We supply machines to memorial masons and letter-cutting workshops. They need a CNC router that engraves lettering and shallow relief in granite and marble; we add our own control cabinet and sell the two as a set.

1. Reach: the cutter covers 1300 mm across, 2500 mm along and 200 mm in height, on stones up to 150 mm thick.
2. Stones: up to 1000 kg, brought to the front on a trolley or lift truck and pushed on by two people. Our customers' clamps use M10 T-bolts in 12 mm slots to DIN 650.
3. Cutting: 4.5 kW at 24,000 rpm, tools with 12 mm shanks and up to 2 kg, and a side force of 300 N at the cutter.
4. Speed: 500 mm/s along and across, 100 mm/s up and down. An overrun at full speed must not damage the machine.
5. Accuracy: letters true to 0.2 mm.
6. Water: the cutter works under running water. Many workshops have no floor drain, so the water must be collected and reused, and the grit kept away from guides and drives.
7. Space and mass: at most 2.6 m wide and 4.1 m long, and at most 1500 kg.
8. Supply: 380 V three-phase, 6.5 kW in all, through our cabinet, which stands apart. The two are shipped separately, so the machine must unplug, and no plug may fit the wrong place.
9. Upkeep: one person oils the whole machine from one place.
10. Volume and cost: 120 a year, at a works cost of no more than EUR 12,000 without the cabinet.
11. Maker: a steel fabricator with a machine shop. Its largest mill takes work of 4000 x 2500 mm, its press brake can't fold a deep, narrow U, and it has no foundry.

---

**Decisions**

1. **What the stone and the speed ask.** The spindle gives 4500 W / 2513 rad/s = 1.8 N m, or 105 N at the rim of a 34 mm cutter, so the 300 N side force governs stiffness. The heaviest stone puts 10 kN on the table. A limit switch trips 3 mm past the travel, which leaves the long axis 42 mm before its shock absorbers. Stopping from 500 mm/s in that length takes 3.0 m/s². With an estimated 310 kg moving, that is 920 N.

2. **Move the tool, not the stone.** A moving table 2900 mm long with 2500 mm of travel sweeps 5400 mm of floor, against 4100 allowed, and it must also stop a 1000 kg stone. So the table is fixed and a gantry travels over it.

3. **A bed the shop can weld and mill.** Without a foundry, the bed is welded from S235: two side beams of 150 x 150 x 6 tube, eight cross members of tube and three leg stations of folded plate. With 1.8 kN from the gantry in the 1060 mm between legs, a side beam bends 0.02 mm. Filling both beams with mineral casting would damp them, but adds 2 x 0.138² x 3.26 x 2300 = 286 kg and takes the estimated 1270 kg past 1500. They stay hollow. The bare bed, about 3640 x 2200 mm, fits the mill, so every rail, rack and table seat is cut in one clamping after welding.

4. **Keeping grit off the ways.** The trough lies between the side beams, with its walls 765 mm from the middle. The rails lie outside it, at 845 mm, under bellows that fold away into caps beyond the beam ends. A cap would be a deep U, so its sleeve is an L with the second side welded in. Water drains to a rear sump, where two weirs 187 mm high settle the slurry before the pump. The strainer's 1.5 mm slots are half the nozzle's bore.

5. **Driving 2500 mm.** A 40 mm ball screw with a 35 mm root, 3 m between bearings, is limited by whirling to about 15.1 x 10⁷ x 35 / 3000² = 590 rpm. Even with a lead of 40 mm it must turn at 750. Helical racks have no such limit.
   - A motor straight on the pinion gives 8.5 / 0.0159 = 534 N at stall, and 0.05 mm a step at 2000 steps a turn. A 5:1 toothed belt gives 2.4 kN and 0.01 mm.
   - Closed-loop steppers with belts serve the cost aim better than servos with planetary gearheads.
   - At full speed a stepper keeps about a fifth of its torque, or 480 N at the rack. One motor can't give the 920 N, so each side has its own.
   - At stall the tooth force loads the lower pinion bearing with 2.58 kN x (62.5 + 23.5) / 62.5 = 3.5 kN, against a static rating of 7.8 kN for a 6304.
   - The cross axis uses the same reduction unit. Stopping an estimated 86 kg in 27 mm takes 400 N, against 480.

6. **A beam that doesn't twist.** With the spindle down, the cutter is 344 mm below the beam's middle, so 300 N twists the beam with 103 N m. An open channel of 8 mm sheet would let the cutter swing about 2 mm in plain torsion. A back plate welded on closes it to a box 95 x 270 mm, and the swing falls to about 0.01 mm. Bending adds 0.02 mm over 1690 mm.

7. **The head.** The slide hangs on a 25 x 5 ball screw: 2π x 3.5 N m x 0.9 / 0.005 m = 4 kN, with the driver held to 3.5 N m to spare the screw's bearings. The motor hangs behind the screw on a 1:1 belt; on top it would reach at least 1385 + 37 + 170 = 1592 mm, 100 above the hood. A screw of this lead can be driven back by the slide's weight, so the motor has a brake. The spindle is a bought water-cooled unit with an ER25 collet, held in a split clamp.

8. **Getting the stone on.** Six nylon rollers at the front carry 167 kg each if they share evenly, against a rating of 250. The table is twelve sawn aluminium strips with 12 mm T-slots between them, faced with PVC.

9. **Leads, water and oil.** Two drag chains, one beside the bed and one behind the beam, feed the carriage; a conduit goes on to the spindle. All cables to the cabinet end in four sockets on a closed box, and the two of equal size are keyed on opposite sides. A hand oiler feeds twelve guide blocks, the ball nut and three pinions through three manifolds.

**Making 120 a year**

- Tube and flat bar: sawn, drilled or tapped. Closed tubes get a vent for welding.
- Plates, trough and covers: laser-cut and folded, which needs no tools of their own. Corners are relieved or mitred for the brake.
- Rail and rack seats on bed and beam: milled after welding and stress relief, each with a shoulder to push the rail or rack against.
- Reduction housings, carriage, slide and clamp: milled from 6061 plate, as castings would have to be bought in.
- Pinion shafts: C45, turned, then ground between centres so that all seats run true.
- Bought: guides, racks, ball screw, motors, spindle, cooler, pump, belts, bellows, chains.

**Assembly and service**

1. Weld, mill and paint the bed; fit feet, pump, rails, racks and table.
2. Bolt beam and saddles together and set them on the blocks. The saddles have 0.25 mm of play, so the gantry takes up the rails' span before its screws are tightened. Then turn the shock absorbers in their posts until both saddles meet theirs together.
3. Fit the long bellows before the drive units, which would block the driver.
4. Hang the two long-axis drive units, swing each pinion in to 0.1 mm of backlash at the tightest spot, and lock it.
5. Fit carriage, cross drive unit (set the same way), cross bellows, lift unit, slide and spindle; then chains, leads and tubes; covers last.
6. To change a drive belt, take the unit off its mounting plate, then slide the housing and bearing nose off it.

**Check against the brief**

- Reach: met, 1300 x 2500 x 200 mm. The tip runs from 11 to 211 mm above the table.
- Stone 150 mm thick: met. The lowest gantry part over the table's edge is at least 170 mm up.
- Stone of 1000 kg: met for strength. Even if only three cross members with hinged ends carry it, over a width of 1300 mm, each sees 3333 N x (2 x 1600 - 1300) / 8 / 18,700 mm³ = 42 MPa, against a yield of 235. They may then sag 1.8 mm, so depth must be set from the stone's face.
- Loading by two people: not safe yet. The rollers stand 106 mm above the table, so the stone must be eased down on battens, and one that touches only three rollers overloads them. Roller tracks must instead carry it level over the table and jacks lower it, both standing over the cross members, as the strips would bend between them. Every roller must be rated for at least 1000 / 2 = 500 kg, since a stiff stone can rock on two.
- T-slots: width met, 12 mm; depth missed, 4 + 15 - 3 = 16 mm against at least 20 in DIN 650. The strips must grow by 4 mm, all of it in their 4 mm lips. The clamps' pull on these is then to be tested.
- Spindle and tools: met by rating, 4.5 kW, 24,000 rpm, 12 mm shank. The 2 kg tool is to be tested.
- Side force of 300 N: met for drive force, 1.2 kN a motor at cutting speed; stiffness of the whole head to be tested.
- Speeds: met by calculation, at 1500 rpm for 500 mm/s and 1200 rpm for 100 mm/s.
- Overrun: met by calculation across and in height, not yet along, and not by the motors alone. The long axis has 960 N for the 920 N that its moving mass needs, and on each axis the motors' rotors and the pulleys must be stopped too. Its two large pulleys alone add 2 x 1.63 kg x 71² / 2 / 15.9² x 3.0 m/s² = 97 N. So shock absorbers end the long and cross axes, and are to take full speed without the motors. With rotors of an estimated 3 kg cm² each, that is 39 + 7 + 4 = 50 J along, shared by two, and 11 + 4 + 2 = 17 J across, for one; each is rated for 58 J, but made for 130 to 200 kg. Across, one stops 2 x 17 / 0.5² = 136 kg. Along, with the head at one end, one stops 112 + 76 + 44 = 232 kg, so that axis needs a type for more mass. Over a stroke of 15 mm, used to 80%, its 29 J press with 2.4 kN, and the taller post sees 2.4 kN x 75 mm / 5333 mm³ = 34 MPa. The lift keeps rubber buffers, as its motor can stop it in the 5 mm before them, which is one turn of the screw. Rotor, pulleys, screw and slide, an estimated 4.3 kg cm² at the screw, take 126² / (2 x 6.28) x 0.00043 = 0.54 N m, and the weight of an estimated 30 kg adds 0.23, against 1.7.
- Accuracy of 0.2 mm: to be tested. Backlash takes 0.1 mm at the tightest spot and more elsewhere, as no spring takes it up. Before release, add to it the belts' stretch and the head's bending; if the sum passes 0.2, the pinions need springs.
- Water and grit: not met for thick stones, else to be tested. The water is collected and pumped round, but a stone thicker than 95 mm stands above the trough's rim, or thicker than 50 mm above its front lip, and may throw spray over it. A brush skirt round the cutter must hold the spray, to be tested at 150 mm. The lift axis has wipers and a cover but no bellows.
- Space: met, 2.33 x 3.72 m.
- Mass: met by estimate, 1270 kg against 1500, to be weighed.
- Supply: not met at full load. Nameplates add up to 4500 + 4 x 420 + 200 = 6380 W, before the losses of spindle and inverter. These exceed the 120 W left, so the cabinet must hold back the axis drives while the spindle is at full power. Spindle and inverter may then draw 6500 - 200 = 6300 W, less what the axes need at cutting speed; both are to be measured.
- Unplugging: met, with sockets 6B, 10B, 16B and a second 6B keyed on the other side.
- Oiling from one place: met, sixteen points.
- Volume: to be tested against the shop's hours. Maker's limits: met; no piece needs a casting, the bed fits the mill, and the deep caps are folded as an L.
- Cost: not costed; parts and hours must be priced against EUR 12,000 before release. Steppers with belts, one drive unit used three times, and a bed of stock tube and folded plate serve it. Hand-dressing the edges of large sheets works against it.

**To do next; the model that follows has none of this yet**

1. Loading gear: design and load-test it. Holds up release.
2. Spray guard: build and try it. Holds up release.
3. Power limit: measure what spindle and axes draw in a full cut, then settle the limit with the cabinet's builder. Holds up release.
4. Table strips and long-axis shock absorbers: change as above. Holds up release.
5. Accuracy and cost: add up the errors, and price parts and hours, as above. Holds up release.

design.py (build123d, millimetres) builds the pieces and their assembly, and ends with product, the parts list, where each made piece names the folder of its shop programs. Its other words: bodies: what moves as one, the first standing still; joins: how the copies of a body hold; joints: a tree, each at 0 in the pose drawn; stops: copies that meet at the end of a range; couples: gears, screws, belts and cables; cables: drawn only; order: each copy with the way it comes from, and how far; show: about six seconds of the product at work; beside: lies by the product; slings: cloth or cord fast to two bodies; carries: the load of its use; yearly: how many are made in a year; spec: the ratings, loads, sizes and flows of such a product; drives: what moves each axis; tools: tool points with their payload. Part 1 of 5:

FILE: design.py
"""Moving-gantry stone router, 1300 x 2500 x 200 of travel, with a water-cooled spindle of 4.5 kW."""

import itertools
import math
from typing import NamedTuple

from build123d import *


UP, DOWN, LEFT, RIGHT, FRONT, BACK = (0, 0, 1), (0, 0, -1), (-1, 0, 0), (1, 0, 0), (0, -1, 0), (0, 1, 0)
ON_FLOOR = (Align.CENTER, Align.CENTER, Align.MIN)
HANGING = (Align.CENTER, Align.CENTER, Align.MAX)
PITCH = {4: 0.7, 5: 0.8, 6: 1, 8: 1.25, 10: 1.5, 12: 1.75, 20: 2.5}
CLEARANCE = {4: 4.5, 5: 5.5, 6: 6.6, 8: 9, 10: 11, 12: 13.5}
COUNTERBORE = {5: 10, 6: 11, 8: 15}
DRILL_POINT = 140
OIL_PITCH = 0.75
SLOT_ROOM = (2, 0.02)  # a dowel's slot is so much longer and wider than the dowel
EDGE_BREAK = 0.3  # where a hand meets a piece that is too large to tumble: sheet is dressed with a flap disc after the laser, and plate is chamfered on the mill


def both(offset, middle=0):
    return middle - offset, middle + offset


def row(count, pitch, middle=0):
    return [middle + (k - (count - 1) / 2) * pitch for k in range(count)]


def widened(span, by):
    return span[0] - by, span[1] + by


def polar(radius, degrees):
    return radius * math.cos(math.radians(degrees)), radius * math.sin(math.radians(degrees))


def grid(*axes):
    return list(itertools.product(*(a if isinstance(a, (list, tuple)) else [a] for a in axes)))


class Holes(NamedTuple):
    """Like holes: their mouths, the way in, and how they are finished (drill, tap, ream or bore)."""
    at: list
    along: tuple
    d: float
    depth: float
    finish: str = "drill"
    blind: bool = False
    sunk: float = 0  # depth of the counterbore
    sunk_d: float = 0
    pitch: float = 0

    @property
    def drill(self):
        return {"tap": round((self.d - self.pitch) * 10 + 0.01) / 10, "ream": self.d - 0.2}.get(self.finish, self.d)

    @property
    def drill_depth(self):
        return self.depth + (max(3 * self.pitch, 2) if self.blind else 0)


class DowelSlot(NamedTuple):
    """Takes the second dowel of a pair. It points at the first, so that it clocks the piece and leaves their distance free."""
    at: tuple
    along: tuple
    toward: tuple
    d: float
    depth: float

    @property
    def size(self):
        return tuple(self.d + room for room in SLOT_ROOM)


def clear(size, at, along, depth, sunk=0):
    return Holes(at, along, CLEARANCE[size], depth, sunk=sunk, sunk_d=COUNTERBORE[size] if sunk else 0)


def tapped(size, at, along, depth, blind=False, pitch=None):
    return Holes(at, along, size, depth, "tap", blind, pitch=pitch or PITCH[size])


def oil_ports(at, along, depth):
    return tapped(6, at, along, depth, pitch=OIL_PITCH)


# ---------------------------------------------------------------- Sizes

Y_TRAVEL, X_TRAVEL, Z_TRAVEL = (-100, 2400), (-570, 730), (-122, 78)
SWITCH_LEAD = 3  # a limit switch trips this far beyond each end of the travel
Y_RANGE, X_RANGE, Z_RANGE = widened(Y_TRAVEL, 45), widened(X_TRAVEL, 30), widened(Z_TRAVEL, 8)  # on to the shock absorbers or, for the lift, the buffers: the way in which the motors brake each axis from full speed
GANTRY_Y, HEAD_X = 570, -80

# Bed: tubes are (width, height, wall)
BED_LENGTH = 3260  # the side beams run on past the trough to carry the rear stops
BED_MID = BED_LENGTH / 2
SIDE_BEAM = (150, 150, 6)
BED_IN, BED_BOTTOM = 800, 540
BED_OUT, BED_TOP, WAY_X = BED_IN + SIDE_BEAM[0], BED_BOTTOM + SIDE_BEAM[1], BED_IN + SIDE_BEAM[0] / 2
LEDGE, LIP, TIE = (160, 80, 6), (30, 60, 3), (80, 120, 4)
CROSS_MEMBER = (80, 60, 4)
BEARER_Y = row(7, 470, 1620)
REAR_MEMBER_Y = 3160  # under the trough's end
TIE_Z, VENT = 278, 6

# Legs
LEG_MID, LEG_PITCH, LEG_DEPTH, LEG_T = 1600, 1260, 200, 5
LEG_Y = row(3, LEG_PITCH, LEG_MID)
LEG_IN, LEG_OUT = 955, 1065
LEG_SOLE, LEG_ARCH, LEG_SHELF, LEG_SHOULDER, LEG_NECK = 122, 215, 237, 330, 485
LEG_FLANGE, LEG_BEND = 55, 8
FOOT_X, FOOT_PLATE_T, FOOT_D, FOOT_STUD, FOOT_HEIGHT = (LEG_IN + LEG_OUT) / 2, 12, 120, 20, 165

# Trough, sump and table
TROUGH_T, TROUGH_HALF, TROUGH_REAR = 3, 765, 3120
TROUGH_FLOOR = BED_BOTTOM + CROSS_MEMBER[1] + TROUGH_T
RIM_Z, RIM_WIDTH, RIM_KNEE_Y = 725, 22, 120
DRAIN_Y, DRAIN_SLOT, DRAIN_X = 3095, (50, 12), row(4, 70, 330)  # over the sump's first chamber
SUMP_Y, SUMP_HALF, SUMP_DEPTH = (3020, 3420), 480, 240
WEIR_X, WEIR_HEIGHT = (180, -100), 190  # the slurry settles in two chambers before it reaches the pump's
PLUG_X, PLUG_Y, PLUG_SOCKET, G_ONE = (330, 40, -400), 3370, (30, 42, 30), (33.25, 2.309)  # a drain for each chamber
PUMP_AT, PUMP_SCREWS, STRAINER_SLOT = (-250, 3300), 65, 1.5  # the slots are half as wide as the nozzle's bore
COOLER, COOLER_AT = (490, 270, 380), (-765, 3265)  # the spindle's water cooler stands on the floor under the bed
BEARER = (40, 8)
STRIP_PITCH, STRIP_LENGTH, STRIP_HEIGHT, STRIP_WALL, FACING_T = 114, 2900, 15, 4, 4
STRIP_X = row(12, STRIP_PITCH)
TABLE_Y, TABLE_BASE = BEARER_Y[3], TROUGH_FLOOR + BEARER[1]
T_SLOT, T_GROOVE, T_FLOOR = 12, 21, 3  # DIN 650 slot for M10 T-bolts
SCREW_CHANNEL = 14
ROLLER_X = [side * x for side in (-1, 1) for x in row(3, 210, 370)]
ROLLER_Y, ROLLER_AXLE, ROLLER_D, ROLLER_WIDTH, ROLLER_SCREWS = 90, 76, 80, 42, (27, 40)

# Folded covers
COVER_T, COVER_BEND = 1.5, 1.5
NOSE_INSET, NOSE_SLOPE = 42, 42
CAP_WIDTH, CAP_HEIGHT, CAP_LENGTH, CAP_IN = 175, 290, 190, 780
CAP_X = CAP_IN + CAP_WIDTH / 2
CAP_SCREW_Y, CAP_SCREW_Z = (-15, -105), 14
WAY_END_T, CAP_BRACKET_T, CAP_BRACKET_HEIGHT, CAP_PLAY = 4, 4, 28, 1
WAY_OVERHANG = CAP_LENGTH - WAY_END_T - CAP_PLAY  # the bellows fold away into the caps


class Guide(NamedTuple):
    """A profile rail and its block, to the HGH catalogue."""
    width: float
    rail_height: float
    height: float
    block_width: float
    block_length: float
    block_holes: tuple
    screw: int
    sunk: float
    thread_depth: float
    oil_port: float  # over the rail's base


HGH25 = Guide(23, 22, 40, 48, 84, (35, 35), 6, 9, 8, 30)
HGH20 = Guide(20, 17.5, 30, 44, 77.5, (36, 32), 5, 8.5, 6, 24)
RAIL_PITCH = 60
Y_RAIL_HOLES, X_RAIL_HOLES, Z_RAIL_HOLES, Z_RAIL_LENGTH = 50, 28, 9, 500
Y_RAIL_X, Y_RAIL_MID, Y_BLOCK_Y = 845, GANTRY_Y + sum(Y_TRAVEL) / 2, both(135)

# Helical rack and pinion, module 1.5: one turn is 100 of travel
MODULE, TOOTH_PITCH, PINION_TEETH, BACKLASH = 1.5, 5, 20, 0.05
HELIX = math.acos(math.pi * MODULE / TOOTH_PITCH)
FLANK = math.atan(math.tan(math.radians(20)) / math.cos(HELIX))
PINION_R, PINION_WIDTH, PINION_BORE = PINION_TEETH * TOOTH_PITCH / (2 * math.pi), 20, 15
RACK_SIZE, RACK_HOLE_PITCH, RACK_HOLE_Y, Y_RACK_HOLES, X_RACK_HOLES = 20, 125, 10.5, 22, 12
Y_RACK_X, X_RACK_Y = 922.5, 659.5  # pitch lines
PINION_X = Y_RACK_X + PINION_R


class Pad(NamedTuple):
    """A welded bar with a milled seat and a datum shoulder; y from its line of screws."""
    edges: tuple
    seat: float
    shoulder: float
    top: float
    relief: float = 0  # width and depth of a step along the seat's free edge


RAIL_PAD = Pad(both(20), 10, -HGH25.width / 2, 15)
PINION_RELIEF = 3  # keeps a rack's pad clear of the pinion's teeth
Y_RACK_PAD, X_RACK_PAD = (Pad((-15, 10), seat, RACK_HOLE_Y + MODULE - RACK_SIZE, seat + 5, PINION_RELIEF) for seat in (20, 10))

# End stops and limit switches
BUFFER_LENGTH, Z_BUFFER_D = 30, 20
ABSORBER_D, ABSORBER_PITCH, ABSORBER_STROKE, ABSORBER_TAIL, ABSORBER_ROD, ABSORBER_NUT = 20, 1.5, 15, 58, 6, (27, 8)  # it stands as far off its post as a buffer
STOP_BAR, Y_STOP_HEIGHT, X_STOP_HEIGHT = (80, 20), 95, 48
STOP_OFFSET, STOP_AXIS = 20, 20  # the shock absorber, beside the post's middle and below its top
Y_STOP_X = 870
STRIKER, STRIKER_X, STRIKER_SCREWS = (50, 35, 50), 80, both(13)
SWITCH_D, SWITCH_THREAD, SWITCH_LENGTH, SWITCH_GAP = 12, 41, 55, 2  # each passes sideways over steel, so that an overrun can't crush it
FLAG = (60, 20, 25)  # one at each end, and longer than the overrun; the one at the minus end is also the home position
Y_SWITCH_AT, X_SWITCH_AT = (882, 140), (-95, 612)

# Central lubrication
OIL_TUBE, OIL_PORT_PITCH, MANIFOLD_T, MANIFOLD_DROP = 4, 11, 14, 22
FITTING_D, FITTING_STUD, FITTING_LENGTH, ELBOW_HEIGHT = 8, 4, 14, 8

# Saddles: the gantry's two welded feet
SADDLE_HALF, SADDLE_END_T, SADDLE_WALL_T = 185, 8, 10
SADDLE_BAY = SADDLE_HALF - SADDLE_END_T
SOLE_Z, SOLE_X, SOLE_T = BED_TOP + RAIL_PAD.seat + HGH25.height, (-35, 55), 10
SOLE_SHOULDER = 2  # what the cutter leaves beside the blocks
SOLE_PLAY = 0.25  # between shoulder and blocks, so that the gantry takes up the rails' span before its screws are tightened
SOLE_SHOULDER_X, SOLE_TOP = -HGH25.block_width / 2 - SOLE_PLAY, SOLE_Z + SOLE_T
DECK_Z, DECK_T, DECK_HALF, DECK_TIP, DECK_OUT, DECK_ARM_Y = 815, 20, 100, 657, 1100, -25
DECK_SEAT_T, DECK_STEP_X = 18, 934  # the beam's seat is milled as far as this step
DECK_TOP, DECK_SEAT_Z = DECK_Z + DECK_T, DECK_Z + DECK_SEAT_T
SADDLE_SKIRT, SADDLE_TUNNEL = 696, (815, 932, 740)
SADDLE_SIDE_T, SADDLE_COVER_T, SADDLE_COVER_BOTTOM = 6, 2, 748
SADDLE_SCREW_Z = row(3, 20, 782)
GUSSET, GUSSET_T = (115, 58), 8
GUSSET_Y = (DECK_ARM_Y + 8, DECK_HALF - 8)
BEAM_BOLT_X, BEAM_BOLT_Y, BEAM_DOWEL_X = (682, 770, Y_RAIL_X), (32, 73), (726, 890)

# Gantry beam: a folded channel with ribs and a back plate
BEAM_HALF, BEAM_HEIGHT, BEAM_DEPTH, BEAM_T, BEAM_BEND = 924, 270, 95, 8, 10
BEAM_FRONT, BEAM_FOOT_T = 575, 17
BEAM_BACK, BEAM_Z = BEAM_FRONT + BEAM_DEPTH, DECK_SEAT_Z + BEAM_FOOT_T + BEAM_HEIGHT / 2
BEAM_TOP = BEAM_Z + BEAM_HEIGHT / 2
RIB_X, BEAM_END_SCREWS = row(3, 460), ((28, 68), both(85))
X_RAIL_Z, X_BLOCK_X = both(95, BEAM_Z), both(90)
OILER_AT, OILER_SCREWS, OILER_OUTLET = (-650, BEAM_Z + 105), 45, (22, 45)
BEAM_MANIFOLD, BEAM_PORTS = (-530, 1060), 8

# Gantry end boxes
BOX_IN, BOX_OUT, BOX_DEPTH, BOX_BOTTOM, BOX_TOP, BOX_WALL_T = 920, 1125, 204, 763, 1180, 8
BOX_TOP_SCREW_Y, BOX_REAR_SCREW_X = both(55), (1030, 1088)
GROMMET_D, LEAD_SLOT = 16, 10

# Bellows
PLEAT_DEPTH, PLEAT_WALL, FRAME_T, Y_PLEATS, X_PLEATS = 21, 1.5, 4, 84, 38
Y_BELLOWS_Z = (692, 820)
Y_BELLOWS_SCREWS = grid(both(45), 798)
X_BELLOWS_Y, X_BELLOWS_Z = (487, 670), (843, 1174)
X_BELLOWS_SCREWS = [(496, 895), (496, 1135)]

# Stepper of frame 86 (NEMA 34): pilot 73, holes 69.6 apart, keyed shaft 14
MOTOR, MOTOR_PILOT, MOTOR_HOLES, MOTOR_FLANGE_T, MOTOR_SHAFT, MOTOR_SHAFT_LENGTH = 86, 73, 69.6, 10, 14, 37
MOTOR_LENGTH, BRAKE_MOTOR_LENGTH, MOTOR_LEAD_Z = 140, 170, 105
MOTOR_PLUGS, MOTOR_PLUG_LENGTH = {"motor": (11, 18), "encoder": (-11, 14)}, 25  # place and diameter

# HTD 5M belt drives
BELT_PITCH, BELT_WIDTH, BELT_BACK, BELT_CORD = 5, 25, 1.7, 0.57
GROOVE_R, GROOVE_DEPTH, GROOVE_TIP_R, GROOVE_FLARE = 1.6, 2.15, 0.48, 6
SMALL_TEETH, LARGE_TEETH, PULLEY_WIDTH = 18, 90, 26
SMALL_R, LARGE_R = (teeth * BELT_PITCH / (2 * math.pi) - BELT_CORD for teeth in (SMALL_TEETH, LARGE_TEETH))
PULLEY_HUB, PULLEY_RIM, PULLEY_WEB, TAPER_BUSH = 75, 126, 8, (47.5, 44)  # bush 1210

# Reduction unit: x runs from the pinion shaft to the motor, z from the housing's underside
UNIT_HALF, UNIT_SHOULDER, UNIT_NECK, UNIT_END, UNIT_CORNER = 80, 85, 48, 179, 7
HOUSING_T, LID_T, UNIT_FLOOR, CENTRES = 40, 15, 9, 118.5
UNIT_T = HOUSING_T + LID_T
BELT_ROOM, GAUGE_X = (75, 19), 105
BEARING_6304, BEARING_6004, BEARING_6003 = (20, 52, 15), (20, 42, 12), (17, 35, 10)
BEARING_LIP_D, END_SHIM = 36, (30, 41.9, 0.5)  # DIN 988, picked to take the end play out of the shaft
LID_BORE = BEARING_6004[1] - 0.01  # M7, for a bearing with C3 play; the 6304 slides in an H7 seat
FOOT_SEAT = BEARING_6003[1] + 0.02  # G7 lets it float
SHAFT_JOURNAL, SCREW_JOURNAL = BEARING_6004[0] + 0.01, BEARING_6003[0] + 0.01  # k5
PINION_SEAT = PINION_BORE + 0.03  # s6: the pinion is shrunk on, and bears the motor's stall torque without its key
COLLAR_D, SPACER_D = 27, 26
PULLEY_Z = UNIT_FLOOR + 2
UNIT_DROP = DECK_Z - UNIT_T - BED_TOP - Y_RACK_PAD.seat  # from the housing down to the rack's underside
PINION_Z = -UNIT_DROP + (RACK_SIZE - PINION_WIDTH) / 2
PINION_KEY, PULLEY_KEY = (5, 16, 3), (6, 22, 3.5)  # DIN 6885: width, length, depth in the shaft
MOUNT_X, MOUNT_Y, MOUNT_HOLE = 65, both(66), 13.5  # a bush fills the hole that the unit swings about; the other lets the pinion move 0.8 each way
PIVOT_BUSH = (10.2, MOUNT_HOLE - 0.1, UNIT_T - 0.5)
NOSE_FLANGE, NOSE_SPIGOT, NOSE_BODY, NOSE_LIP, NOSE_SCREWS = (84, 8), (60, 6), (64, 27), 3, grid(both(26), both(26))  # diameters and lengths
NOSE_BEARING_Z = NOSE_LIP - NOSE_BODY[1]
GUARD_D, GUARD_BORE, GUARD_DEPTH, GUARD_OIL_Z = 45, 37, 63, -36
GUARD_WINDOWS = [(-12, -NOSE_BODY[1]), (-3, -57)]  # the corners of what is cut away, for the rack and for the beam under it
LID_SCREWS, LID_DOWELS = grid(-62, both(62)) + grid(169, both(20)), grid(40, both(72))
ADJUSTER_Y, ADJUSTER_Z, ADJUSTER_LENGTH = 68, UNIT_T / 2, 70
LUG, LUG_X, LUG_SCREWS = (20, 35, 42), 132, both(10)

# Carriage; x from its middle
CARRIAGE_HALF, CARRIAGE_T, CARRIAGE_BOTTOM, CHEEK_T = 140, 20, 842, 4
CARRIAGE_FRONT = BEAM_FRONT - RAIL_PAD.seat - HGH25.height - CARRIAGE_T
ROOF_T, ROOF_TOP, ROOF_REAR = 20, BEAM_TOP + X_RACK_PAD.seat + UNIT_DROP, 860
ROOF_Z = ROOF_TOP - ROOF_T
ROOF_SCREW_X, CHEEK_SCREW_Z = row(6, 48), (940, 1030, 1125)
X_UNIT_Y = X_RACK_Y + PINION_R
ROOF_WINDOW_X, ROOF_WINDOW, ROOF_WINDOW_R, ROOF_PINION_D = -90, (24, 116), 10, NOSE_FLANGE[0] + 12
ROOF_MANIFOLD_Y, ROOF_PORTS, ROOF_OIL_X = 571, 7, 92

# Z unit
Z_BASE_HALF, Z_BASE_Z, Z_SEAT_Y, Z_LIP_Y, Z_LIP_T = 107, (840, 1355), 444, 432, 5
Z_CHANNEL_HALF, Z_CHANNEL_Y = 55, 472
Z_RAIL_X, Z_RAIL_MID, Z_RAIL_SHOULDER, Z_BLOCK_Z = both(78), 1095, 3, (1025, 1205)
Z_BASE_SCREWS, Z_BASE_DOWELS = grid(both(38), (875, 985, 1125)), (860, 1100)
Z_TOP_BLOCK_T, Z_BLOCK_FRONT, Z_PLATE_T, Z_CENTRES = 30, 420, 10, 105
Z_TOP_SCREWS, Z_TOP_DOWELS, Z_PLATE_SCREWS = grid((-90, -68, 68, 90), 34), grid(both(79), 50), grid(both(27), (-14, 46))
Z_PLATE_Z = Z_BASE_Z[1] + Z_TOP_BLOCK_T
Z_STOPS = grid(both(43), 10)  # the buffers give 14 before the ball nut's screws meet the head
Z_FLAG, Z_FLAG_T, Z_FLAG_X, Z_FLAG_SCREWS = (22, 24, 14), 2, 43, grid(both(5.5), -13)
NUT_HOUSING_HALF, NUT_HOUSING_T, NUT_HOUSING_SCREWS = 53, 50, grid(both(40), both(14))
NUT_TOP = Z_BASE_Z[1] - BUFFER_LENGTH - Z_RANGE[1]
Z_FOOT_PLAY, Z_FOOT_T, Z_FOOT_SCREW_X = 0.12, 25, both(30)  # the channel's walls centre it
Z_FOOT_HALF = Z_CHANNEL_HALF - Z_FOOT_PLAY / 2
Z_FOOT_TOP = NUT_TOP - NUT_HOUSING_T + Z_RANGE[0] - BUFFER_LENGTH
SCREW_D, SCREW_LEAD, NUT_BODY, NUT_FLANGE, NUT_FLATS, NUT_FLANGE_T = 25, 5, 40, 62, 48, 10  # DIN 69051 nut, 25 x 5
NUT_HOLES, NUT_OIL_ANGLE = [polar(25.5, angle) for angle in (-45, 0, 45, 135, 180, 225)], 202.5
LOCK_NUT_COLLAR, LOCK_NUT_T = 9, 9
Z_PULLEY_Z = Z_PLATE_Z + LOCK_NUT_COLLAR + LOCK_NUT_T + 2
THRUST_SHIM = (25, 34.9, 0.5)  # DIN 988, picked so that the motor plate nips the outer rings

# Slide and spindle
SLIDE_T, SLIDE_HALF, SLIDE_Z, TAB_HALF, TAB_TOP = 20, 104.5, (888, 1306), 60, 1395
SLIDE_BACK = Z_SEAT_Y - HGH20.height
SLIDE_FRONT = SLIDE_BACK - SLIDE_T
TAB_WINDOW, TAB_HOLES, MANIFOLD_Z, SLIDE_PORTS = (1334, 84, 32), grid(both(38), 1386), 1366, 6
SPINDLE_Y, SPINDLE_D, SPINDLE_NOSE_Z, SPINDLE_LENGTH = 333, 105, 840, 290
SPINDLE_NOSE, COLLET_NUT, TOOL_SHANK, TOOL_D, TOOL_TIP_Z = (86, 22), (42, 22), 12, 34, 763  # ER25 collet nut
SPINDLE_SCALLOPS = (6, 7, (33, 60))  # count, diameter and height of the reliefs for the nose cap's screws
CLAMP_Z, CLAMP_HEIGHT, CLAMP_R, CLAMP_LUG, CLAMP_EARS, CLAMP_SLIT = 915, 90, 68, (74, 45), (103, 15), 3
CLAMP_SCREW_X, PINCH_X, PINCH_Z = both(93), 64, row(3, 28, CLAMP_HEIGHT / 2)
CLAMP_SCREWS, CLAMP_DOWEL = grid(CLAMP_SCREW_X, (20, 70)), (CLAMP_SCREW_X[0], CLAMP_HEIGHT / 2)  # with its screws slack, it is trammed about the dowel
VALVE_AT, VALVE_PORT = (-85, 352, 1085), 22
VALVE_SCREWS, VALVE_FOOT_Z = grid(both(13), 10), (-8, 16)  # the screws stand above the stem, so that a driver passes it
HOSE_STRAIGHT, HOSE_BEND, HOSE_LINKS, HOSE_LINK, NOZZLE_LENGTH = 215, 39, 20, 13, 58  # the nozzle stands a cut's depth over the tool's tip, and aims at its rim
G_QUARTER = (13.16, 1.337)

# Spindle cover and hood
SHROUD_HALF, SHROUD_FACE_HALF, SHROUD_FRONT, SHROUD_CHAMFER_Y, SHROUD_TOP = SLIDE_HALF + COVER_T, 77, 252, 296, 1308
SHROUD_SCREW_Z = (1040, 1280)
HOOD_LINE = [(858, ROOF_TOP), (858, 1342), (812, 1493), (495, 1493), (416, 1450), (416, Z_BASE_Z[1])]
HOOD_LAP_Y, HOOD_SCREW_Y, HOOD_SCREW_Z, HOOD_GLAND = 487, 496, (1195, 1330), (560, 1395)
CONDUIT_D, GLAND_THREAD = 34.5, 36

# Drag chains, trays and connectors
CHAIN_HEIGHT, CHAIN_LINK, CHAIN_WALL, CHAIN_SIDE, CHAIN_SCREWS = 35, 50, 3, 5, both(30)
TRAY_T, TRAY_SIDE = 3, 40


class Chain(NamedTuple):
    width: float
    radius: float
    lower: float
    upper: float


Y_CHAIN, X_CHAIN = Chain(150, 75, 1300, 200), Chain(110, 100, 400, 450)
Y_TRAY_WIDTH, Y_TRAY_Y, Y_TRAY_Z, Y_CHAIN_BEND = 180, (300, 2800), BED_BOTTOM, 466
Y_CHAIN_X = -BED_OUT - Y_TRAY_WIDTH / 2
Y_CHAIN_Z = Y_TRAY_Z + TRAY_T + CHAIN_HEIGHT / 2 + Y_CHAIN.radius
X_TRAY_WIDTH, X_TRAY_X, X_CHAIN_BEND, X_CHAIN_Y = 162, (-880, 850), 455, 770
X_CHAIN_Z = ROOF_Z - CHAIN_HEIGHT / 2 - X_CHAIN.radius
X_TRAY_Z = X_CHAIN_Z - X_CHAIN.radius - CHAIN_HEIGHT / 2 - TRAY_T
BRACKET_T, BRACKET_WIDTH, BRACKET_X = 5, 44, (-1092, -1052, -985)

# Terminal box: a length of tube between a gland plate and a screwed connector panel; x and z from its middle
TERMINAL_TUBE, TERMINAL_LENGTH, TERMINAL_Y, TERMINAL_Z = (150, 250, 5), 100, 3040, 545
PANEL_T, PANEL_FRAME_T, PANEL_RIM, PANEL_SCREWS = 4, 5, 14, grid(both(65.5), row(3, 100))
GASKET_T, GASKET_SQUEEZE = 2, 0.3
GLAND_SIZES = {12: (15, 22), 16: (19, 25), 20: (24, 28)}  # flats and height, by thread


class Socket(NamedTuple):
    """A heavy-duty bulkhead housing: its height on the panel, the pitch of its screws, its cut-out, and the side of its key."""
    z: float
    screws: float
    cutout: float
    key: int = 1


SOCKETS = {"Spindle socket": Socket(84, 70, 52), "Motor socket": Socket(28, 83, 65), "Signal socket": Socket(-28, 103, 86), "Pump socket": Socket(-84, 70, 52, -1)}  # sizes 6B, 10B, 16B and 6B
SOCKET_CUTOUT, SOCKET_SCREW_Z, SOCKET_INSERT = 35, both(16), 14

# Each lead's gland: its thread, and its place on the gland plate or, for the last three, in the box's floor
PLATE_GLANDS = {"spindle": (20, 0, 84), "left motor": (16, -45, 34), "cross motor": (16, -15, 34), "lift motor": (16, 15, 34), "right motor": (16, 45, 34),
                "left encoder": (12, -39, -10), "cross encoder": (12, -13, -10), "lift encoder": (12, 13, -10), "right encoder": (12, 39, -10),
                "left switch": (12, -52, -42), "upper switch": (12, -26, -42), "lower switch": (12, 0, -42), "cross switch": (12, 26, -42), "right switch": (12, 52, -42)}
FLOOR_GLANDS = {"pump": (16, 30, 25), "cooler": (16, -26, 25), "flow switch": (12, -52, 25)}

# Earth points of bed, gantry, carriage and slide
PLATE_EARTH, BEAM_EARTH, ROOF_EARTH, SLIDE_EARTH, EARTH_LUG = (-50, 84), (-880, 1010), (ROOF_WINDOW_X, 670), (0, 1155), (4.3, 9, 2)


# ---------------------------------------------------------------- Features that many pieces share

def block(xs, ys, zs, mode=Mode.ADD):
    with Locations((sum(xs) / 2, sum(ys) / 2, sum(zs) / 2)):
        Box(abs(xs[1] - xs[0]), abs(ys[1] - ys[0]), abs(zs[1] - zs[0]), mode=mode)


def disc(d, z0, z1, at=(0, 0), mode=Mode.ADD):
    with Locations((*at, (z0 + z1) / 2)):
        Cylinder(d / 2, abs(z1 - z0), mode=mode)


def hexagon(flats, z0, z1):
    with BuildSketch(Plane.XY.offset(z0)) as outline:
        RegularPolygon(flats / 2, 6, major_radius=False)
    extrude(outline.sketch, z1 - z0)


def turned(profile, mode=Mode.ADD):
    """Revolves a list of (radius, z) about z."""
    revolve(shape(profile, Plane.XZ), Axis.Z, mode=mode)


def shape(points, plane=Plane.XY):
    """A closed outline through (x, y) or (x, y, corner radius)."""
    with BuildSketch() as outline:
        with BuildLine():
            Polyline([p[:2] for p in points], close=True)
        make_face()
        for x, y, radius in (p for p in points if len(p) == 3):
            fillet(outline.vertices().sort_by_distance((x, y, 0))[0], radius)
    return plane.location * outline.face()


def mirrored(half):
    """An outline that is symmetric about x = 0, from its right half."""
    return [*half, *((-p[0], *p[1:]) for p in reversed(half))]


def folded(line, t, bend, plane):
    """The section of a folded sheet: line is its outside and turns left at each fold."""
    points = [Vector(*p) for p in line]
    lefts = [Vector(0, 0, 1).cross(b - a).normalized() for a, b in zip(points, points[1:])]
    mitres = [lefts[0], *((a + b) / (1 + a.dot(b)) for a, b in zip(lefts, lefts[1:])), lefts[-1]]
    inside = [tuple(p + m * t)[:2] for p, m in zip(points, mitres)][::-1]
    rounded = lambda run, radius: [run[0], *((*p, radius) for p in run[1:-1]), run[-1]]
    return shape(rounded(line, bend + t) + rounded(inside, bend), plane)


def across(face, half):
    extrude(face, half, both=True)


def mouth(point, along):
    return Location(Plane(origin=point, z_dir=-Vector(along)))


def cut_holes(*patterns):
    for holes in patterns:
        with Locations(*(mouth(p, holes.along) for p in holes.at)):
            Cylinder(holes.d / 2, holes.depth, align=HANGING, mode=Mode.SUBTRACT)
            if holes.sunk:
                Cylinder(holes.sunk_d / 2, holes.sunk, align=HANGING, mode=Mode.SUBTRACT)
            if holes.blind:
                Cylinder(holes.drill / 2, holes.drill_depth, align=HANGING, mode=Mode.SUBTRACT)
                with Locations((0, 0, -holes.drill_depth)):
                    Cone(0, holes.drill / 2, holes.drill / 2 / math.tan(math.radians(DRILL_POINT / 2)), align=HANGING, mode=Mode.SUBTRACT)


def cut_slot(slot):
    with BuildSketch(Plane(slot.at, x_dir=slot.toward, z_dir=slot.along)) as outline:
        SlotOverall(*slot.size)
    extrude(outline.sketch, slot.depth, dir=slot.along, mode=Mode.SUBTRACT)


def break_edges(sheet, t, size, kept=()):
    """Chamfers the cut edges on both sides of a sheet, outside the bends' reliefs; size 0 leaves them as the laser cuts them."""
    normals = {}
    for face in sheet.faces():
        for edge in face.edges():
            normals.setdefault(edge, []).append(face.normal_at(edge @ 0.5))
    if size:
        chamfer([edge for edge, (a, b) in normals.items() if abs(a.dot(b)) < 0.1 and edge.length > 2 * t and edge not in kept], size)


def lead_in(d, point, along, size=0.5):
    with Locations(mouth(point, along)):
        Cone(d / 2, d / 2 + size, size, align=HANGING, mode=Mode.SUBTRACT)


def tube(section, length):
    """A cold-formed hollow section along x, lying on z = 0."""
    width, height, wall = section
    with BuildSketch(Plane.YZ) as ring:
        with Locations((0, height / 2)):
            RectangleRounded(width, height, 2 * wall)
            RectangleRounded(width - 2 * wall, height - 2 * wall, wall, mode=Mode.SUBTRACT)
    across(ring.sketch, length / 2)


def hull_of_circles(r0, r1, centres, plane):
    """The outline of a belt round two wheels on x."""
    lean = math.asin((r0 - r1) / centres)
    a, b = (r0 * math.sin(lean), r0 * math.cos(lean)), (centres + r1 * math.sin(lean), r1 * math.cos(lean))
    with BuildSketch(plane) as outline:
        with BuildLine():
            ThreePointArc(a, (-r0, 0), (a[0], -a[1]))
            Line((a[0], -a[1]), (b[0], -b[1]))
            ThreePointArc((b[0], -b[1]), (centres + r1, 0), b)
            Line(b, a)
        make_face()
    return outline.sketch


def faceted_nose(width, height):
    """A flat facet with four sloping flanges that close a sleeve of this size at z = 0; the mitres are welded and ground."""
    t, r, slope = COVER_T, COVER_BEND, math.radians(NOSE_SLOPE)
    tangent = (r + t) * math.tan(slope / 2)
    top = t * math.cos(slope) + NOSE_INSET * math.tan(slope)
    leg = NOSE_INSET / math.cos(slope) - tangent
    flat = lambda size: size / 2 - NOSE_INSET - tangent
    block(both(flat(width)), both(flat(height)), (top - t, top))
    for turn, out, along in ((0, width, height), (90, height, width), (180, width, height), (270, height, width)):
        hinge = Rot(0, 0, turn) * Pos(flat(out), 0, top - t - r)
        root, tip = flat(along) - 1, along / 2 - t * math.sin(slope) - 0.2
        edge = shape([(-root, r), (root, r), (root, r + t), (-root, r + t)], Plane.YZ)
        add(hinge * Solid.revolve(edge, NOSE_SLOPE, Axis.Y))
        flange = shape([(0, -root), (leg, -tip), (leg, tip), (0, root)], Plane.XY.offset(r))
        add(hinge * Rot(0, NOSE_SLOPE, 0) * Solid.extrude(flange, (0, 0, t)))


def nose_seam(nose):
    """The inner edges that lie on the sleeve, and stay square as the root of the weld: all but the lower one."""
    return nose.edges().group_by(Axis.Z)[0].sort_by(Axis.Y)[1:]


# ---------------------------------------------------------------- Bed

CROSS_MEMBER_HOLES = Holes([(0, 0, 0)], UP, VENT, CROSS_MEMBER[2])
TIE_HOLES = Holes([(0, 0, 0)], UP, VENT, TIE[2])
LIP_HOLES = Holes([(0, LIP[0] / 2, LIP[1] / 2)], FRONT, VENT, LIP[2])
LEDGE_HOLES = tapped(6, [(x + dx, ROLLER_Y - LEDGE[0] / 2 + dy, LEDGE[1]) for x in ROLLER_X for dx, dy in grid(*map(both, ROLLER_SCREWS))], DOWN, LEDGE[2])  # its screws go in with thread sealant
FOOT_PLATE_HOLES = tapped(FOOT_STUD, [(0, 0, FOOT_PLATE_T)], DOWN, FOOT_PLATE_T)
TIE_LENGTH = LEG_PITCH - LEG_DEPTH


def make_side_beam():
    with BuildPart() as beam:
        tube(SIDE_BEAM, BED_LENGTH)
    return beam.part


def make_cross_member():
    with BuildPart() as member:
        tube(CROSS_MEMBER, 2 * BED_IN)
        cut_holes(CROSS_MEMBER_HOLES)
    return member.part


def make_ledge():
    with BuildPart() as ledge:
        tube(LEDGE, 2 * BED_IN)
        break_edges(ledge, LEDGE[2], EDGE_BREAK)
        cut_holes(LEDGE_HOLES)
    return ledge.part


def make_lip():
    with BuildPart() as lip:
        tube(LIP, 2 * BED_IN)
        cut_holes(LIP_HOLES)
    return lip.part


def make_tie():
    with BuildPart() as tie:
        tube(TIE, TIE_LENGTH)
        cut_holes(TIE_HOLES)
    return tie.part


def make_leg_panel(edge_break=EDGE_BREAK):
    """One face of a leg station; z from the arch's folded lower edge."""
    root = LEG_BEND + LEG_T
    half = [(BED_OUT, LEG_ARCH + root), (BED_OUT, LEG_ARCH + root + 4), (LEG_IN, LEG_ARCH + root + 4), (LEG_IN, LEG_SOLE), (LEG_OUT, LEG_SOLE),
            (LEG_OUT, LEG_SHOULDER), (BED_OUT, LEG_NECK), (BED_OUT, BED_BOTTOM)]  # the slit beside the leg is the bend's relief
    with BuildPart() as panel:
        extrude(shape(mirrored([(x, z - LEG_ARCH) for x, z in half]), Plane.XZ), LEG_T, dir=BACK)
        across(folded([(0, root + 1), (0, 0), (LEG_FLANGE, 0)], LEG_T, LEG_BEND, Plane.YZ), BED_OUT)
        break_edges(panel, LEG_T, edge_break)
    return panel.part


def make_leg_side(edge_break=EDGE_BREAK):
    with BuildPart() as side:
        block((-LEG_T, 0), both(LEG_DEPTH / 2 - LEG_T), (-LEG_T, BED_BOTTOM - LEG_SHELF))
        break_edges(side, LEG_T, edge_break)
    return side.part


def make_leg_shoe():
    with BuildPart() as shoe:
        across(folded([(0, LEG_SOLE - LEG_SHELF), (0, 0), (BED_OUT - LEG_OUT, 0)], LEG_T, LEG_T, Plane.XZ), LEG_DEPTH / 2 - LEG_T)
    return shoe.part


def make_foot_plate():
    with BuildPart() as plate:
        Box(LEG_OUT - LEG_IN + 2, LEG_DEPTH + 2, FOOT_PLATE_T, align=ON_FLOOR)
        cut_holes(FOOT_PLATE_HOLES)
    return plate.part


def make_foot():
    r = FOOT_D / 2
    with BuildPart() as foot:
        turned([(0, 0), (r, 0, 3), (r - 3, 30, 6), (20, 36), (0, 36)])
        hexagon(30, 36, 54)
        disc(FOOT_STUD, 54, FOOT_HEIGHT)
    return foot.part


def pad_holes(count, pitch, height):
    return tapped(6, grid(row(count, pitch), 0, height), DOWN, height)


# Section, length and holes of the bars that carry the table and the pump
BEARER_BAR = (BEARER, len(STRIP_X) * STRIP_PITCH, pad_holes(len(STRIP_X), STRIP_PITCH, BEARER[1]))  # welded tight all round, then milled flat; its screws go in with thread sealant
PUMP_PAD_BAR = (BEARER, 2 * PUMP_SCREWS + BEARER[0], pad_holes(2, 2 * PUMP_SCREWS, BEARER[1]))  # left as sawn; it keeps the pump's screws out of the sump's floor

# Section, and count and pitch of the holes, of the bars under rails and racks. Bed and beam are welded and stress-relieved; then a planer mill with a table of
# 4000 x 2500 cuts all the seats of each in one clamping. A Y pad is two bars, welded end to end before that, so that seat and shoulder run through
Y_RAIL_PAD_BAR, X_RAIL_PAD_BAR = ((RAIL_PAD, count, RAIL_PITCH) for count in (Y_RAIL_HOLES // 2, X_RAIL_HOLES))
Y_RACK_PAD_BAR, X_RACK_PAD_BAR = (Y_RACK_PAD, Y_RACK_HOLES // 2, RACK_HOLE_PITCH), (X_RACK_PAD, X_RACK_HOLES, RACK_HOLE_PITCH)


def make_pad(section, length, holes):
    with BuildPart() as pad:
        Box(length, *section, align=ON_FLOOR)
        cut_holes(holes)
    return pad.part


def make_way_pad(pad, count, pitch):
    """The rail or rack is pushed against the shoulder while its screws are tightened."""
    with BuildPart() as bar:
        block(both(count * pitch / 2), pad.edges, (0, pad.top))
        block(both(count * pitch / 2), (pad.shoulder, pad.edges[1]), (pad.seat, pad.top), Mode.SUBTRACT)
        if pad.relief:
            block(both(count * pitch / 2), (pad.edges[1] - pad.relief, pad.edges[1]), (pad.seat - pad.relief, pad.seat), Mode.SUBTRACT)
        cut_holes(pad_holes(count, pitch, pad.seat))
    return bar.part


def stop_holes(height):
    return tapped(ABSORBER_D, [(-STOP_OFFSET, -STOP_BAR[1] / 2, height - STOP_AXIS)], BACK, STOP_BAR[1], pitch=ABSORBER_PITCH)


def make_stop(height):
    """A post that carries a shock absorber."""
    with BuildPart() as post:
        Box(*STOP_BAR, height, align=ON_FLOOR)
        cut_holes(stop_holes(height))
    return post.part


def make_flag():
    """A limit switch's target."""
    with BuildPart() as flag:
        Box(*FLAG, align=ON_FLOOR)
    return flag.part


# ---------------------------------------------------------------- Trough, sump and table

STRIP_HOLES = clear(6, grid([y - TABLE_Y for y in BEARER_Y], 0, STRIP_WALL), DOWN, STRIP_WALL)
PUMP_HOLES = clear(6, grid(both(PUMP_SCREWS), 0, 6), DOWN, 6)
SUMP_HOLES = Holes(grid(PLUG_X, PLUG_Y - SUMP_Y[0], 0), UP, PLUG_SOCKET[0], TROUGH_T)
PLUG_THREAD = tapped(G_ONE[0], [(0, 0, 0)], UP, 20, pitch=G_ONE[1])
PLUG_LENGTH = 16
COOLER_PORTS = {"cooling out": (-40, 90, 14), "cooling in": (-40, 140, 14), "cooler": (-85, 250, 12), "flow switch": (-85, 300, 12)}  # y, z and diameter
COOLER_PORT_X = -COOLER[0] / 2 - 12
FORK_HOLES = clear(6, grid(*map(both, ROLLER_SCREWS), 4), DOWN, 4)
FACING_WIDTH = STRIP_PITCH - T_SLOT


def make_trough_floor(edge_break=EDGE_BREAK):
    with BuildPart() as floor:
        block(both(TROUGH_HALF + TROUGH_T), (0, REAR_MEMBER_Y - LEDGE[0]), (-TROUGH_T, 0))
        with BuildSketch():
            with Locations(*grid(DRAIN_X, DRAIN_Y - LEDGE[0])):
                SlotOverall(*DRAIN_SLOT)
        extrude(amount=-TROUGH_T, mode=Mode.SUBTRACT)
        break_edges(floor, TROUGH_T, edge_break)
    return floor.part


def make_trough_wall(side):
    """The wall on the right (1) or left (-1), with its rim folded outward; it follows the ledge's round corner, and slopes down to the front lip."""
    t, rim, ledge, root = TROUGH_T, RIM_Z - TROUGH_FLOOR, BED_BOTTOM + LEDGE[1] - TROUGH_FLOOR, 2 * TROUGH_T
    toe, knee, rear = Vector(0, LIP[0], ledge + LIP[1]), Vector(0, RIM_KNEE_Y, rim), Vector(0, TROUGH_REAR + t, rim)
    slope = math.atan2(knee.Z - toe.Z, knee.Y - toe.Y)
    with BuildPart() as wall:
        extrude(shape([(toe.Y, ledge), (LEDGE[0], ledge, 2 * LEDGE[2]), (LEDGE[0], 0), (rear.Y, 0), (rear.Y, rim - root), (knee.Y + root * math.tan(slope / 2), rim - root),
                       (toe.Y, toe.Z - root / math.cos(slope))], Plane.YZ), t, dir=RIGHT)
        for start, end, gaps in ((toe, knee, (1, 3)), (knee, rear, (3, 0))):
            way = (end - start).normalized()
            edge = Plane(origin=start + way * gaps[0], x_dir=Vector(RIGHT).cross(way), z_dir=way)
            extrude(folded([(-root - 1, 0), (0, 0), (0, RIM_WIDTH)], t, t, edge), (end - start).length - sum(gaps), dir=way)
        if side < 0:
            mirror(about=Plane.YZ, mode=Mode.REPLACE)
    return wall.part


def make_trough_end(edge_break=EDGE_BREAK):
    with BuildPart() as wall:
        across(folded([(RIM_WIDTH, RIM_Z - TROUGH_FLOOR), (0, RIM_Z - TROUGH_FLOOR), (0, 0)], TROUGH_T, TROUGH_T, Plane.YZ), TROUGH_HALF)
        break_edges(wall, TROUGH_T, edge_break)
    return wall.part


def make_sump(edge_break=EDGE_BREAK):
    length = SUMP_Y[1] - SUMP_Y[0]
    with BuildPart() as sump:
        across(folded([(0, SUMP_DEPTH), (0, 0), (length, 0), (length, SUMP_DEPTH)], TROUGH_T, TROUGH_T, Plane.YZ), SUMP_HALF)
        break_edges(sump, TROUGH_T, edge_break)
        cut_holes(SUMP_HOLES)
    return sump.part


def make_sump_end(edge_break=EDGE_BREAK):
    length, corner = SUMP_Y[1] - SUMP_Y[0], 2 * TROUGH_T
    with BuildPart() as end:
        across(shape([(0, SUMP_DEPTH), (0, 0, corner), (length, 0, corner), (length, SUMP_DEPTH)], Plane.YZ), TROUGH_T / 2)
        break_edges(end, TROUGH_T, edge_break)
    return end.part


def make_weir(edge_break=EDGE_BREAK):
    near, far, corner = TROUGH_T, SUMP_Y[1] - SUMP_Y[0] - TROUGH_T, TROUGH_T + 0.5
    with BuildPart() as weir:
        across(shape([(near, WEIR_HEIGHT), (near, TROUGH_T, corner), (far, TROUGH_T, corner), (far, WEIR_HEIGHT)], Plane.YZ), TROUGH_T / 2)
        break_edges(weir, TROUGH_T, edge_break)
    return weir.part


def make_drain_socket():
    bore, outside, length = PLUG_SOCKET
    with BuildPart() as socket:
        disc(outside, 0, length)
        disc(bore, 0, length, mode=Mode.SUBTRACT)
        cut_holes(PLUG_THREAD)
    return socket.part


def make_drain_plug():
    with BuildPart() as plug:
        turned([*shank(G_ONE[0], PLUG_LENGTH), (20, 0), (20, 5), (0, 5)])
        hexagon(27, 5, 16)
    return plug.part


def make_cooler():
    """Tank, pump, radiator and fan in one case; its ports look to the left."""
    length, width, height = COOLER
    with BuildPart() as cooler:
        block(both(length / 2), both(width / 2), (15, height))
        fillet(cooler.edges().filter_by(Axis.X).group_by(Axis.Z)[-1], 8)
        for foot in grid(both(length / 2 - 40), both(width / 2 - 30)):
            disc(30, 0, 15, foot)
        disc(50, height, height + 12, (60 - length / 2, 70))  # filler cap
        with Locations(*grid(0, both(width / 2), row(9, 24, height / 2))):
            Box(length / 2, 6, 10, mode=Mode.SUBTRACT)  # vents
        for y, z, d in COOLER_PORTS.values():
            with Locations(mouth((COOLER_PORT_X, y, z), RIGHT)):
                disc(d, COOLER_PORT_X + length / 2, 0)
    return cooler.part


def make_pump():
    with BuildPart() as pump:
        with BuildSketch():
            SlotCenterToCenter(2 * PUMP_SCREWS, 24)
        extrude(amount=PUMP_HOLES.depth)
        turned([(0, 0), (50, 0), (50, 40, 4), (42, 44), (42, 130, 12), (0, 130)])
        disc(14, 130, 150, (-15, 0))  # outlet
        disc(12, 130, 142, (15, 0))  # lead
        with PolarLocations(50, 48):
            block(both(4), both(STRAINER_SLOT / 2), (10, 32), Mode.SUBTRACT)  # strainer
        cut_holes(PUMP_HOLES)
    return pump.part


def strip_section():
    """Half a T-slot on each side, and a channel for the screws under the facing."""
    edge, web, top, under, slot = STRIP_PITCH / 2 - 0.2, (STRIP_PITCH - T_GROOVE) / 2, STRIP_HEIGHT, STRIP_HEIGHT - STRIP_WALL, SCREW_CHANNEL / 2
    return mirrored([(slot + T_FLOOR, 0), (slot + T_FLOOR, under), (web - T_FLOOR, under), (web - T_FLOOR, 0), (edge, 0), (edge, T_FLOOR), (web, T_FLOOR), (web, under),
                     (FACING_WIDTH / 2, under), (FACING_WIDTH / 2, top), (slot, top), (slot, STRIP_WALL)])


def make_table_strip():
    with BuildPart() as strip:
        across(shape(strip_section(), Plane.YZ), STRIP_LENGTH / 2)
        cut_holes(STRIP_HOLES)
    return strip.part


def make_facing():
    with BuildPart() as facing:
        Box(STRIP_LENGTH, FACING_WIDTH, FACING_T, align=ON_FLOOR)
    return facing.part


def make_roller_fork():
    inside = ROLLER_WIDTH / 2 + 1
    with BuildPart() as fork:
        with BuildSketch():
            RectangleRounded(2 * ROLLER_SCREWS[0] + 20, 2 * ROLLER_SCREWS[1] + 20, 8)
        extrude(amount=FORK_HOLES.depth)
        for x in both(inside + 1.5):
            across(shape(mirrored([(31, 2), (19, ROLLER_AXLE + 18, 18)]), Plane.YZ.offset(x)), 1.5)
            across(shape([(x, 2), (math.copysign(36, x), 2), (x, ROLLER_AXLE - 10)], Plane.XZ), 7)  # pressed rib
        with Locations(Pos(0, 0, ROLLER_AXLE) * Rot(0, 90, 0)):
            disc(10, *both(inside + 11))
        for x in both(inside + 6.5):
            with BuildSketch(Plane.YZ.offset(x)):
                with Locations((0, ROLLER_AXLE)):
                    RegularPolygon(8, 6, major_radius=False)
            extrude(amount=3.5, both=True)
        cut_holes(FORK_HOLES)
    return fork.part


def make_roller():
    r, half = ROLLER_D / 2, ROLLER_WIDTH / 2
    with BuildPart() as roller:
        turned([(5.05, -half - 0.7), (12, -half - 0.7), (13, 3 - half), (25, 3 - half), (26, -half), (r, -half, 13), (r, half, 13), (26, half), (25, half - 3), (13, half - 3),
                (12, half + 0.7), (5.05, half + 0.7)])
    return roller.part


# ---------------------------------------------------------------- Way caps and bellows

CAP_INSIDE = CAP_WIDTH / 2 - COVER_T
CAP_HOLES = [clear(4, grid(side * CAP_WIDTH / 2, CAP_SCREW_Y, CAP_SCREW_Z), (-side, 0, 0), COVER_T) for side in (-1, 1)]
CAP_BRACKET_HOLES = [tapped(4, grid(side * CAP_INSIDE, CAP_SCREW_Y, CAP_SCREW_Z), (-side, 0, 0), CAP_BRACKET_T) for side in (-1, 1)]
WAY_END_HOLES = clear(4, [(x + WAY_X - CAP_X, -WAY_END_T / 2, z - BED_BOTTOM) for x, z in Y_BELLOWS_SCREWS], BACK, WAY_END_T)
Y_BELLOWS_FRONT, Y_BELLOWS_REAR = GANTRY_Y - SADDLE_HALF + WAY_OVERHANG, BED_LENGTH - GANTRY_Y - SADDLE_HALF + WAY_OVERHANG
CHEEK_OUT = CARRIAGE_HALF + CHEEK_T
X_BELLOWS_LEFT, X_BELLOWS_RIGHT = BEAM_HALF + HEAD_X - CHEEK_OUT, BEAM_HALF - HEAD_X - CHEEK_OUT


def make_way_shelf():
    """Closes the side beam, and carries the bellows on into the cap."""
    with BuildPart() as shelf:
        across(folded([(0, 0), (0, SIDE_BEAM[1]), (-WAY_OVERHANG, SIDE_BEAM[1])], WAY_END_T, WAY_END_T, Plane.YZ), CAP_INSIDE - CAP_PLAY)
        cut_holes(Holes([(0, 0, SIDE_BEAM[1] / 2)], FRONT, 2 * VENT, WAY_END_T))
    return shelf.part

def make_way_end():
    with BuildPart() as plate:
        across(shape(mirrored([(CAP_INSIDE - CAP_PLAY, 0), (CAP_INSIDE - CAP_PLAY, CAP_HEIGHT - COVER_T - CAP_PLAY, 3)]), Plane.XZ), WAY_END_T / 2)
        cut_holes(WAY_END_HOLES)
    return plate.part


def make_cap_bracket():
    """The cap's floor, with the threads for its screws."""
    section = folded([(-CAP_INSIDE, CAP_BRACKET_HEIGHT), (-CAP_INSIDE, 0), (CAP_INSIDE, 0), (CAP_INSIDE, CAP_BRACKET_HEIGHT)], CAP_BRACKET_T, CAP_BRACKET_T, Plane.XZ.offset(WAY_END_T))
    with BuildPart() as bracket:
        extrude(section, WAY_OVERHANG - WAY_END_T, dir=FRONT)
        cut_holes(*CAP_BRACKET_HOLES)
    return bracket.part


def make_cap_sleeve(edge_break=EDGE_BREAK):
    """The top and one side. The other side is welded in, as the brake can't fold so deep a U"""
    half = CAP_WIDTH / 2
    with BuildPart() as sleeve:
        extrude(folded([(half, 0), (half, CAP_HEIGHT), (-half, CAP_HEIGHT)], COVER_T, COVER_BEND, Plane.XZ), CAP_LENGTH, dir=FRONT)
        break_edges(sleeve, COVER_T, edge_break)
        cut_holes(CAP_HOLES[1])
    return sleeve.part


def make_cap_side(edge_break=EDGE_BREAK):
    with BuildPart() as side:
        block((-CAP_WIDTH / 2, -CAP_INSIDE), (-CAP_LENGTH, 0), (0, CAP_HEIGHT - COVER_T))
        break_edges(side, COVER_T, edge_break)
        cut_holes(CAP_HOLES[0])
    return side.part


def make_cap_nose(edge_break=EDGE_BREAK):
    with BuildPart() as nose:
        faceted_nose(CAP_WIDTH, CAP_HEIGHT)
        break_edges(nose, COVER_T, edge_break, nose_seam(nose))
    return nose.part


Y_FRAME_HOLES = tapped(4, [(FRAME_T, x, z - Y_BELLOWS_Z[0]) for x, z in Y_BELLOWS_SCREWS], LEFT, FRAME_T)
X_FRAME_HOLES = tapped(4, [(FRAME_T, y - X_BELLOWS_Y[0], z - X_BELLOWS_Z[0]) for y, z in X_BELLOWS_SCREWS], LEFT, FRAME_T)


def way_section(fold, side=PLEAT_WALL, roof=PLEAT_WALL, flat=False):
    """An arch over rail and rack. A crest on a wall meets a valley on the top, as the cloth folds at the corner."""
    x, z = SIDE_BEAM[0] / 2 - (0 if flat else PLEAT_DEPTH - fold), Y_BELLOWS_Z[1] - Y_BELLOWS_Z[0] - fold
    return [(x, 0), (x, z), (-x, z), (-x, 0), (side - x, 0), (side - x, z - roof), (x - side, z - roof), (x - side, 0)]


def beam_section(fold, wall=PLEAT_WALL, flat=False):
    """An angle over the beam's front and top."""
    depth, y, z = X_BELLOWS_Y[1] - X_BELLOWS_Y[0], 0 if flat else PLEAT_DEPTH - fold, X_BELLOWS_Z[1] - X_BELLOWS_Z[0] - fold
    return [(y, 0), (y, z), (depth, z), (depth, z - wall), (y + wall, z - wall), (y + wall, 0)]


Y_FRAME = way_section(0, PLEAT_DEPTH + PLEAT_WALL + 1, 30, flat=True)
X_FRAME = beam_section(0, PLEAT_DEPTH + PLEAT_WALL + 0.2, flat=True)


def make_bellows(section, frame, pleats, length):
    """Along x; the last fold at each end is bonded to a frame."""
    start, end = FRAME_T + PLEAT_WALL, length - FRAME_T - PLEAT_WALL
    folds = [Wire.make_polygon([(start + k * (end - start) / (2 * pleats), y, z) for y, z in section(PLEAT_DEPTH * (k % 2))]) for k in range(2 * pleats + 1)]
    with BuildPart() as bellows:
        add(Solid.make_loft(folds, ruled=True), clean=False)
        for x in (FRAME_T, end):
            extrude(shape(frame, Plane.YZ.offset(x)), PLEAT_WALL, dir=RIGHT, clean=False)
    return bellows.part


def make_frame(outline, holes):
    with BuildPart() as frame:
        extrude(shape(outline, Plane.YZ), FRAME_T, dir=RIGHT)
        cut_holes(holes)
    return frame.part


# ---------------------------------------------------------------- Guides, racks and pinions

def rail_holes(guide, count):
    return clear(guide.screw, grid(row(count, RAIL_PITCH), 0, guide.rail_height), DOWN, guide.rail_height, guide.sunk)


def block_holes(guide):
    return tapped(guide.screw, grid(both(guide.block_holes[0] / 2), both(guide.block_holes[1] / 2), guide.height), DOWN, guide.thread_depth)


def block_port(guide):
    return oil_ports([(guide.block_length / 2, 0, guide.oil_port)], LEFT, FITTING_STUD + 2)


def rack_holes(count):
    return clear(6, grid(row(count, RACK_HOLE_PITCH), RACK_HOLE_Y, RACK_SIZE), DOWN, RACK_SIZE, 6.5)


def rail_section(guide, play=0.0):
    half, top = guide.width / 2 + play, guide.rail_height + play
    return shape(mirrored([(half, 0), (half, 0.25 * top), (half - 3, 0.4 * top), (half - 3, 0.55 * top), (half, 0.7 * top), (half, top - 2), (half - 2, top)]), Plane.YZ)


def make_rail(guide, count, length=None):
    with BuildPart() as rail:
        across(rail_section(guide), (length or count * RAIL_PITCH) / 2)
        cut_holes(rail_holes(guide, count))
    return rail.part


def make_block(guide):
    half, bottom = guide.block_width / 2, guide.rail_height / 4
    with BuildPart() as carriage:
        block(both(0.35 * guide.block_length), both(half), (bottom, guide.height))
        block(both(guide.block_length / 2), both(half - 0.5), (bottom, guide.height - 1))  # end caps with wipers
        extrude(rail_section(guide, 0.05), guide.block_length, both=True, mode=Mode.SUBTRACT)
        cut_holes(block_holes(guide), block_port(guide))
    return carriage.part


def make_rack(count):
    """Along x, with the pitch line on y = 0 and the teeth toward -y. A Y rack is two butted lengths, here one"""
    half, back, root, skew = count * RACK_HOLE_PITCH / 2, RACK_SIZE - MODULE, 1.25 * MODULE, math.tan(HELIX)
    gap = lambda y: (TOOTH_PITCH / 2 + BACKLASH) / 2 - y * math.tan(FLANK)
    gaps = [k * TOOTH_PITCH for k in range(1 - int(half // TOOTH_PITCH), int(half // TOOTH_PITCH))]
    teeth = [p for x in gaps for p in ((x - gap(-MODULE), -MODULE), (x - gap(root), root), (x + gap(root), root), (x + gap(-MODULE), -MODULE))]
    outline = Wire.make_polygon([(x - skew * RACK_SIZE / 2, y, 0) for x, y in [(-half, -MODULE), *teeth, (half, -MODULE), (half, back), (-half, back)]])
    with BuildPart() as rack:
        add(Solid.extrude(Face(outline), (skew * RACK_SIZE, 0, RACK_SIZE)), clean=False)
        cut_holes(rack_holes(count))
    return rack.part


def keyway_floor(bore, key):
    return bore / 2 - key[2] + key[0] + 0.3


def keyway(bore, key, z0, z1):
    block((0, keyway_floor(bore, key)), both(key[0] / 2), (z0, z1), Mode.SUBTRACT)


def make_pinion():
    base, tip, root = PINION_R * math.cos(FLANK), PINION_R + MODULE, PINION_R - 1.25 * MODULE
    involute = lambda r: math.tan(math.acos(base / r)) - math.acos(base / r)
    half = lambda r: (TOOTH_PITCH / 2 - BACKLASH) / (2 * PINION_R) + involute(PINION_R) - involute(max(r, base))
    twist = -PINION_WIDTH * math.tan(HELIX) / PINION_R
    flank = [root, base, (base + PINION_R) / 2, PINION_R, (PINION_R + tip) / 2, tip]
    with BuildSketch() as section:
        with BuildLine():
            for k in range(PINION_TEETH):
                middle = 2 * math.pi * k / PINION_TEETH - twist / 2
                point = lambda r, side, on=0: (r * math.cos(middle + on + side * half(r)), r * math.sin(middle + on + side * half(r)))
                Spline([point(r, -1) for r in flank])
                Line(point(tip, -1), point(tip, 1))
                Spline([point(r, 1) for r in reversed(flank)])
                Line(point(root, 1), point(root, -1, 2 * math.pi / PINION_TEETH))
        make_face()
    with BuildPart() as pinion:
        add(Solid.extrude_linear_with_rotation(section.face(), (0, 0, 0), (0, 0, PINION_WIDTH), math.degrees(twist)))
        disc(PINION_BORE, 0, PINION_WIDTH, mode=Mode.SUBTRACT)
        keyway(PINION_BORE, PINION_KEY, 0, PINION_WIDTH)
    return pinion.part


def make_absorber():
    """With its lock nut, as one piece; the post's face is z = 0."""
    face = BUFFER_LENGTH - ABSORBER_STROKE
    with BuildPart() as absorber:
        disc(ABSORBER_D, -ABSORBER_TAIL, face)
        hexagon(ABSORBER_NUT[0], 0, ABSORBER_NUT[1])
        disc(ABSORBER_ROD, face, BUFFER_LENGTH)
    return absorber.part


def make_buffer(d, stud):
    with BuildPart() as buffer:
        turned([(0, -stud - 2), (stud / 2, -stud - 2), (stud / 2, 0), (d / 2, 0), (d / 2 - 1, BUFFER_LENGTH, 3), (0, BUFFER_LENGTH)])
    return buffer.part
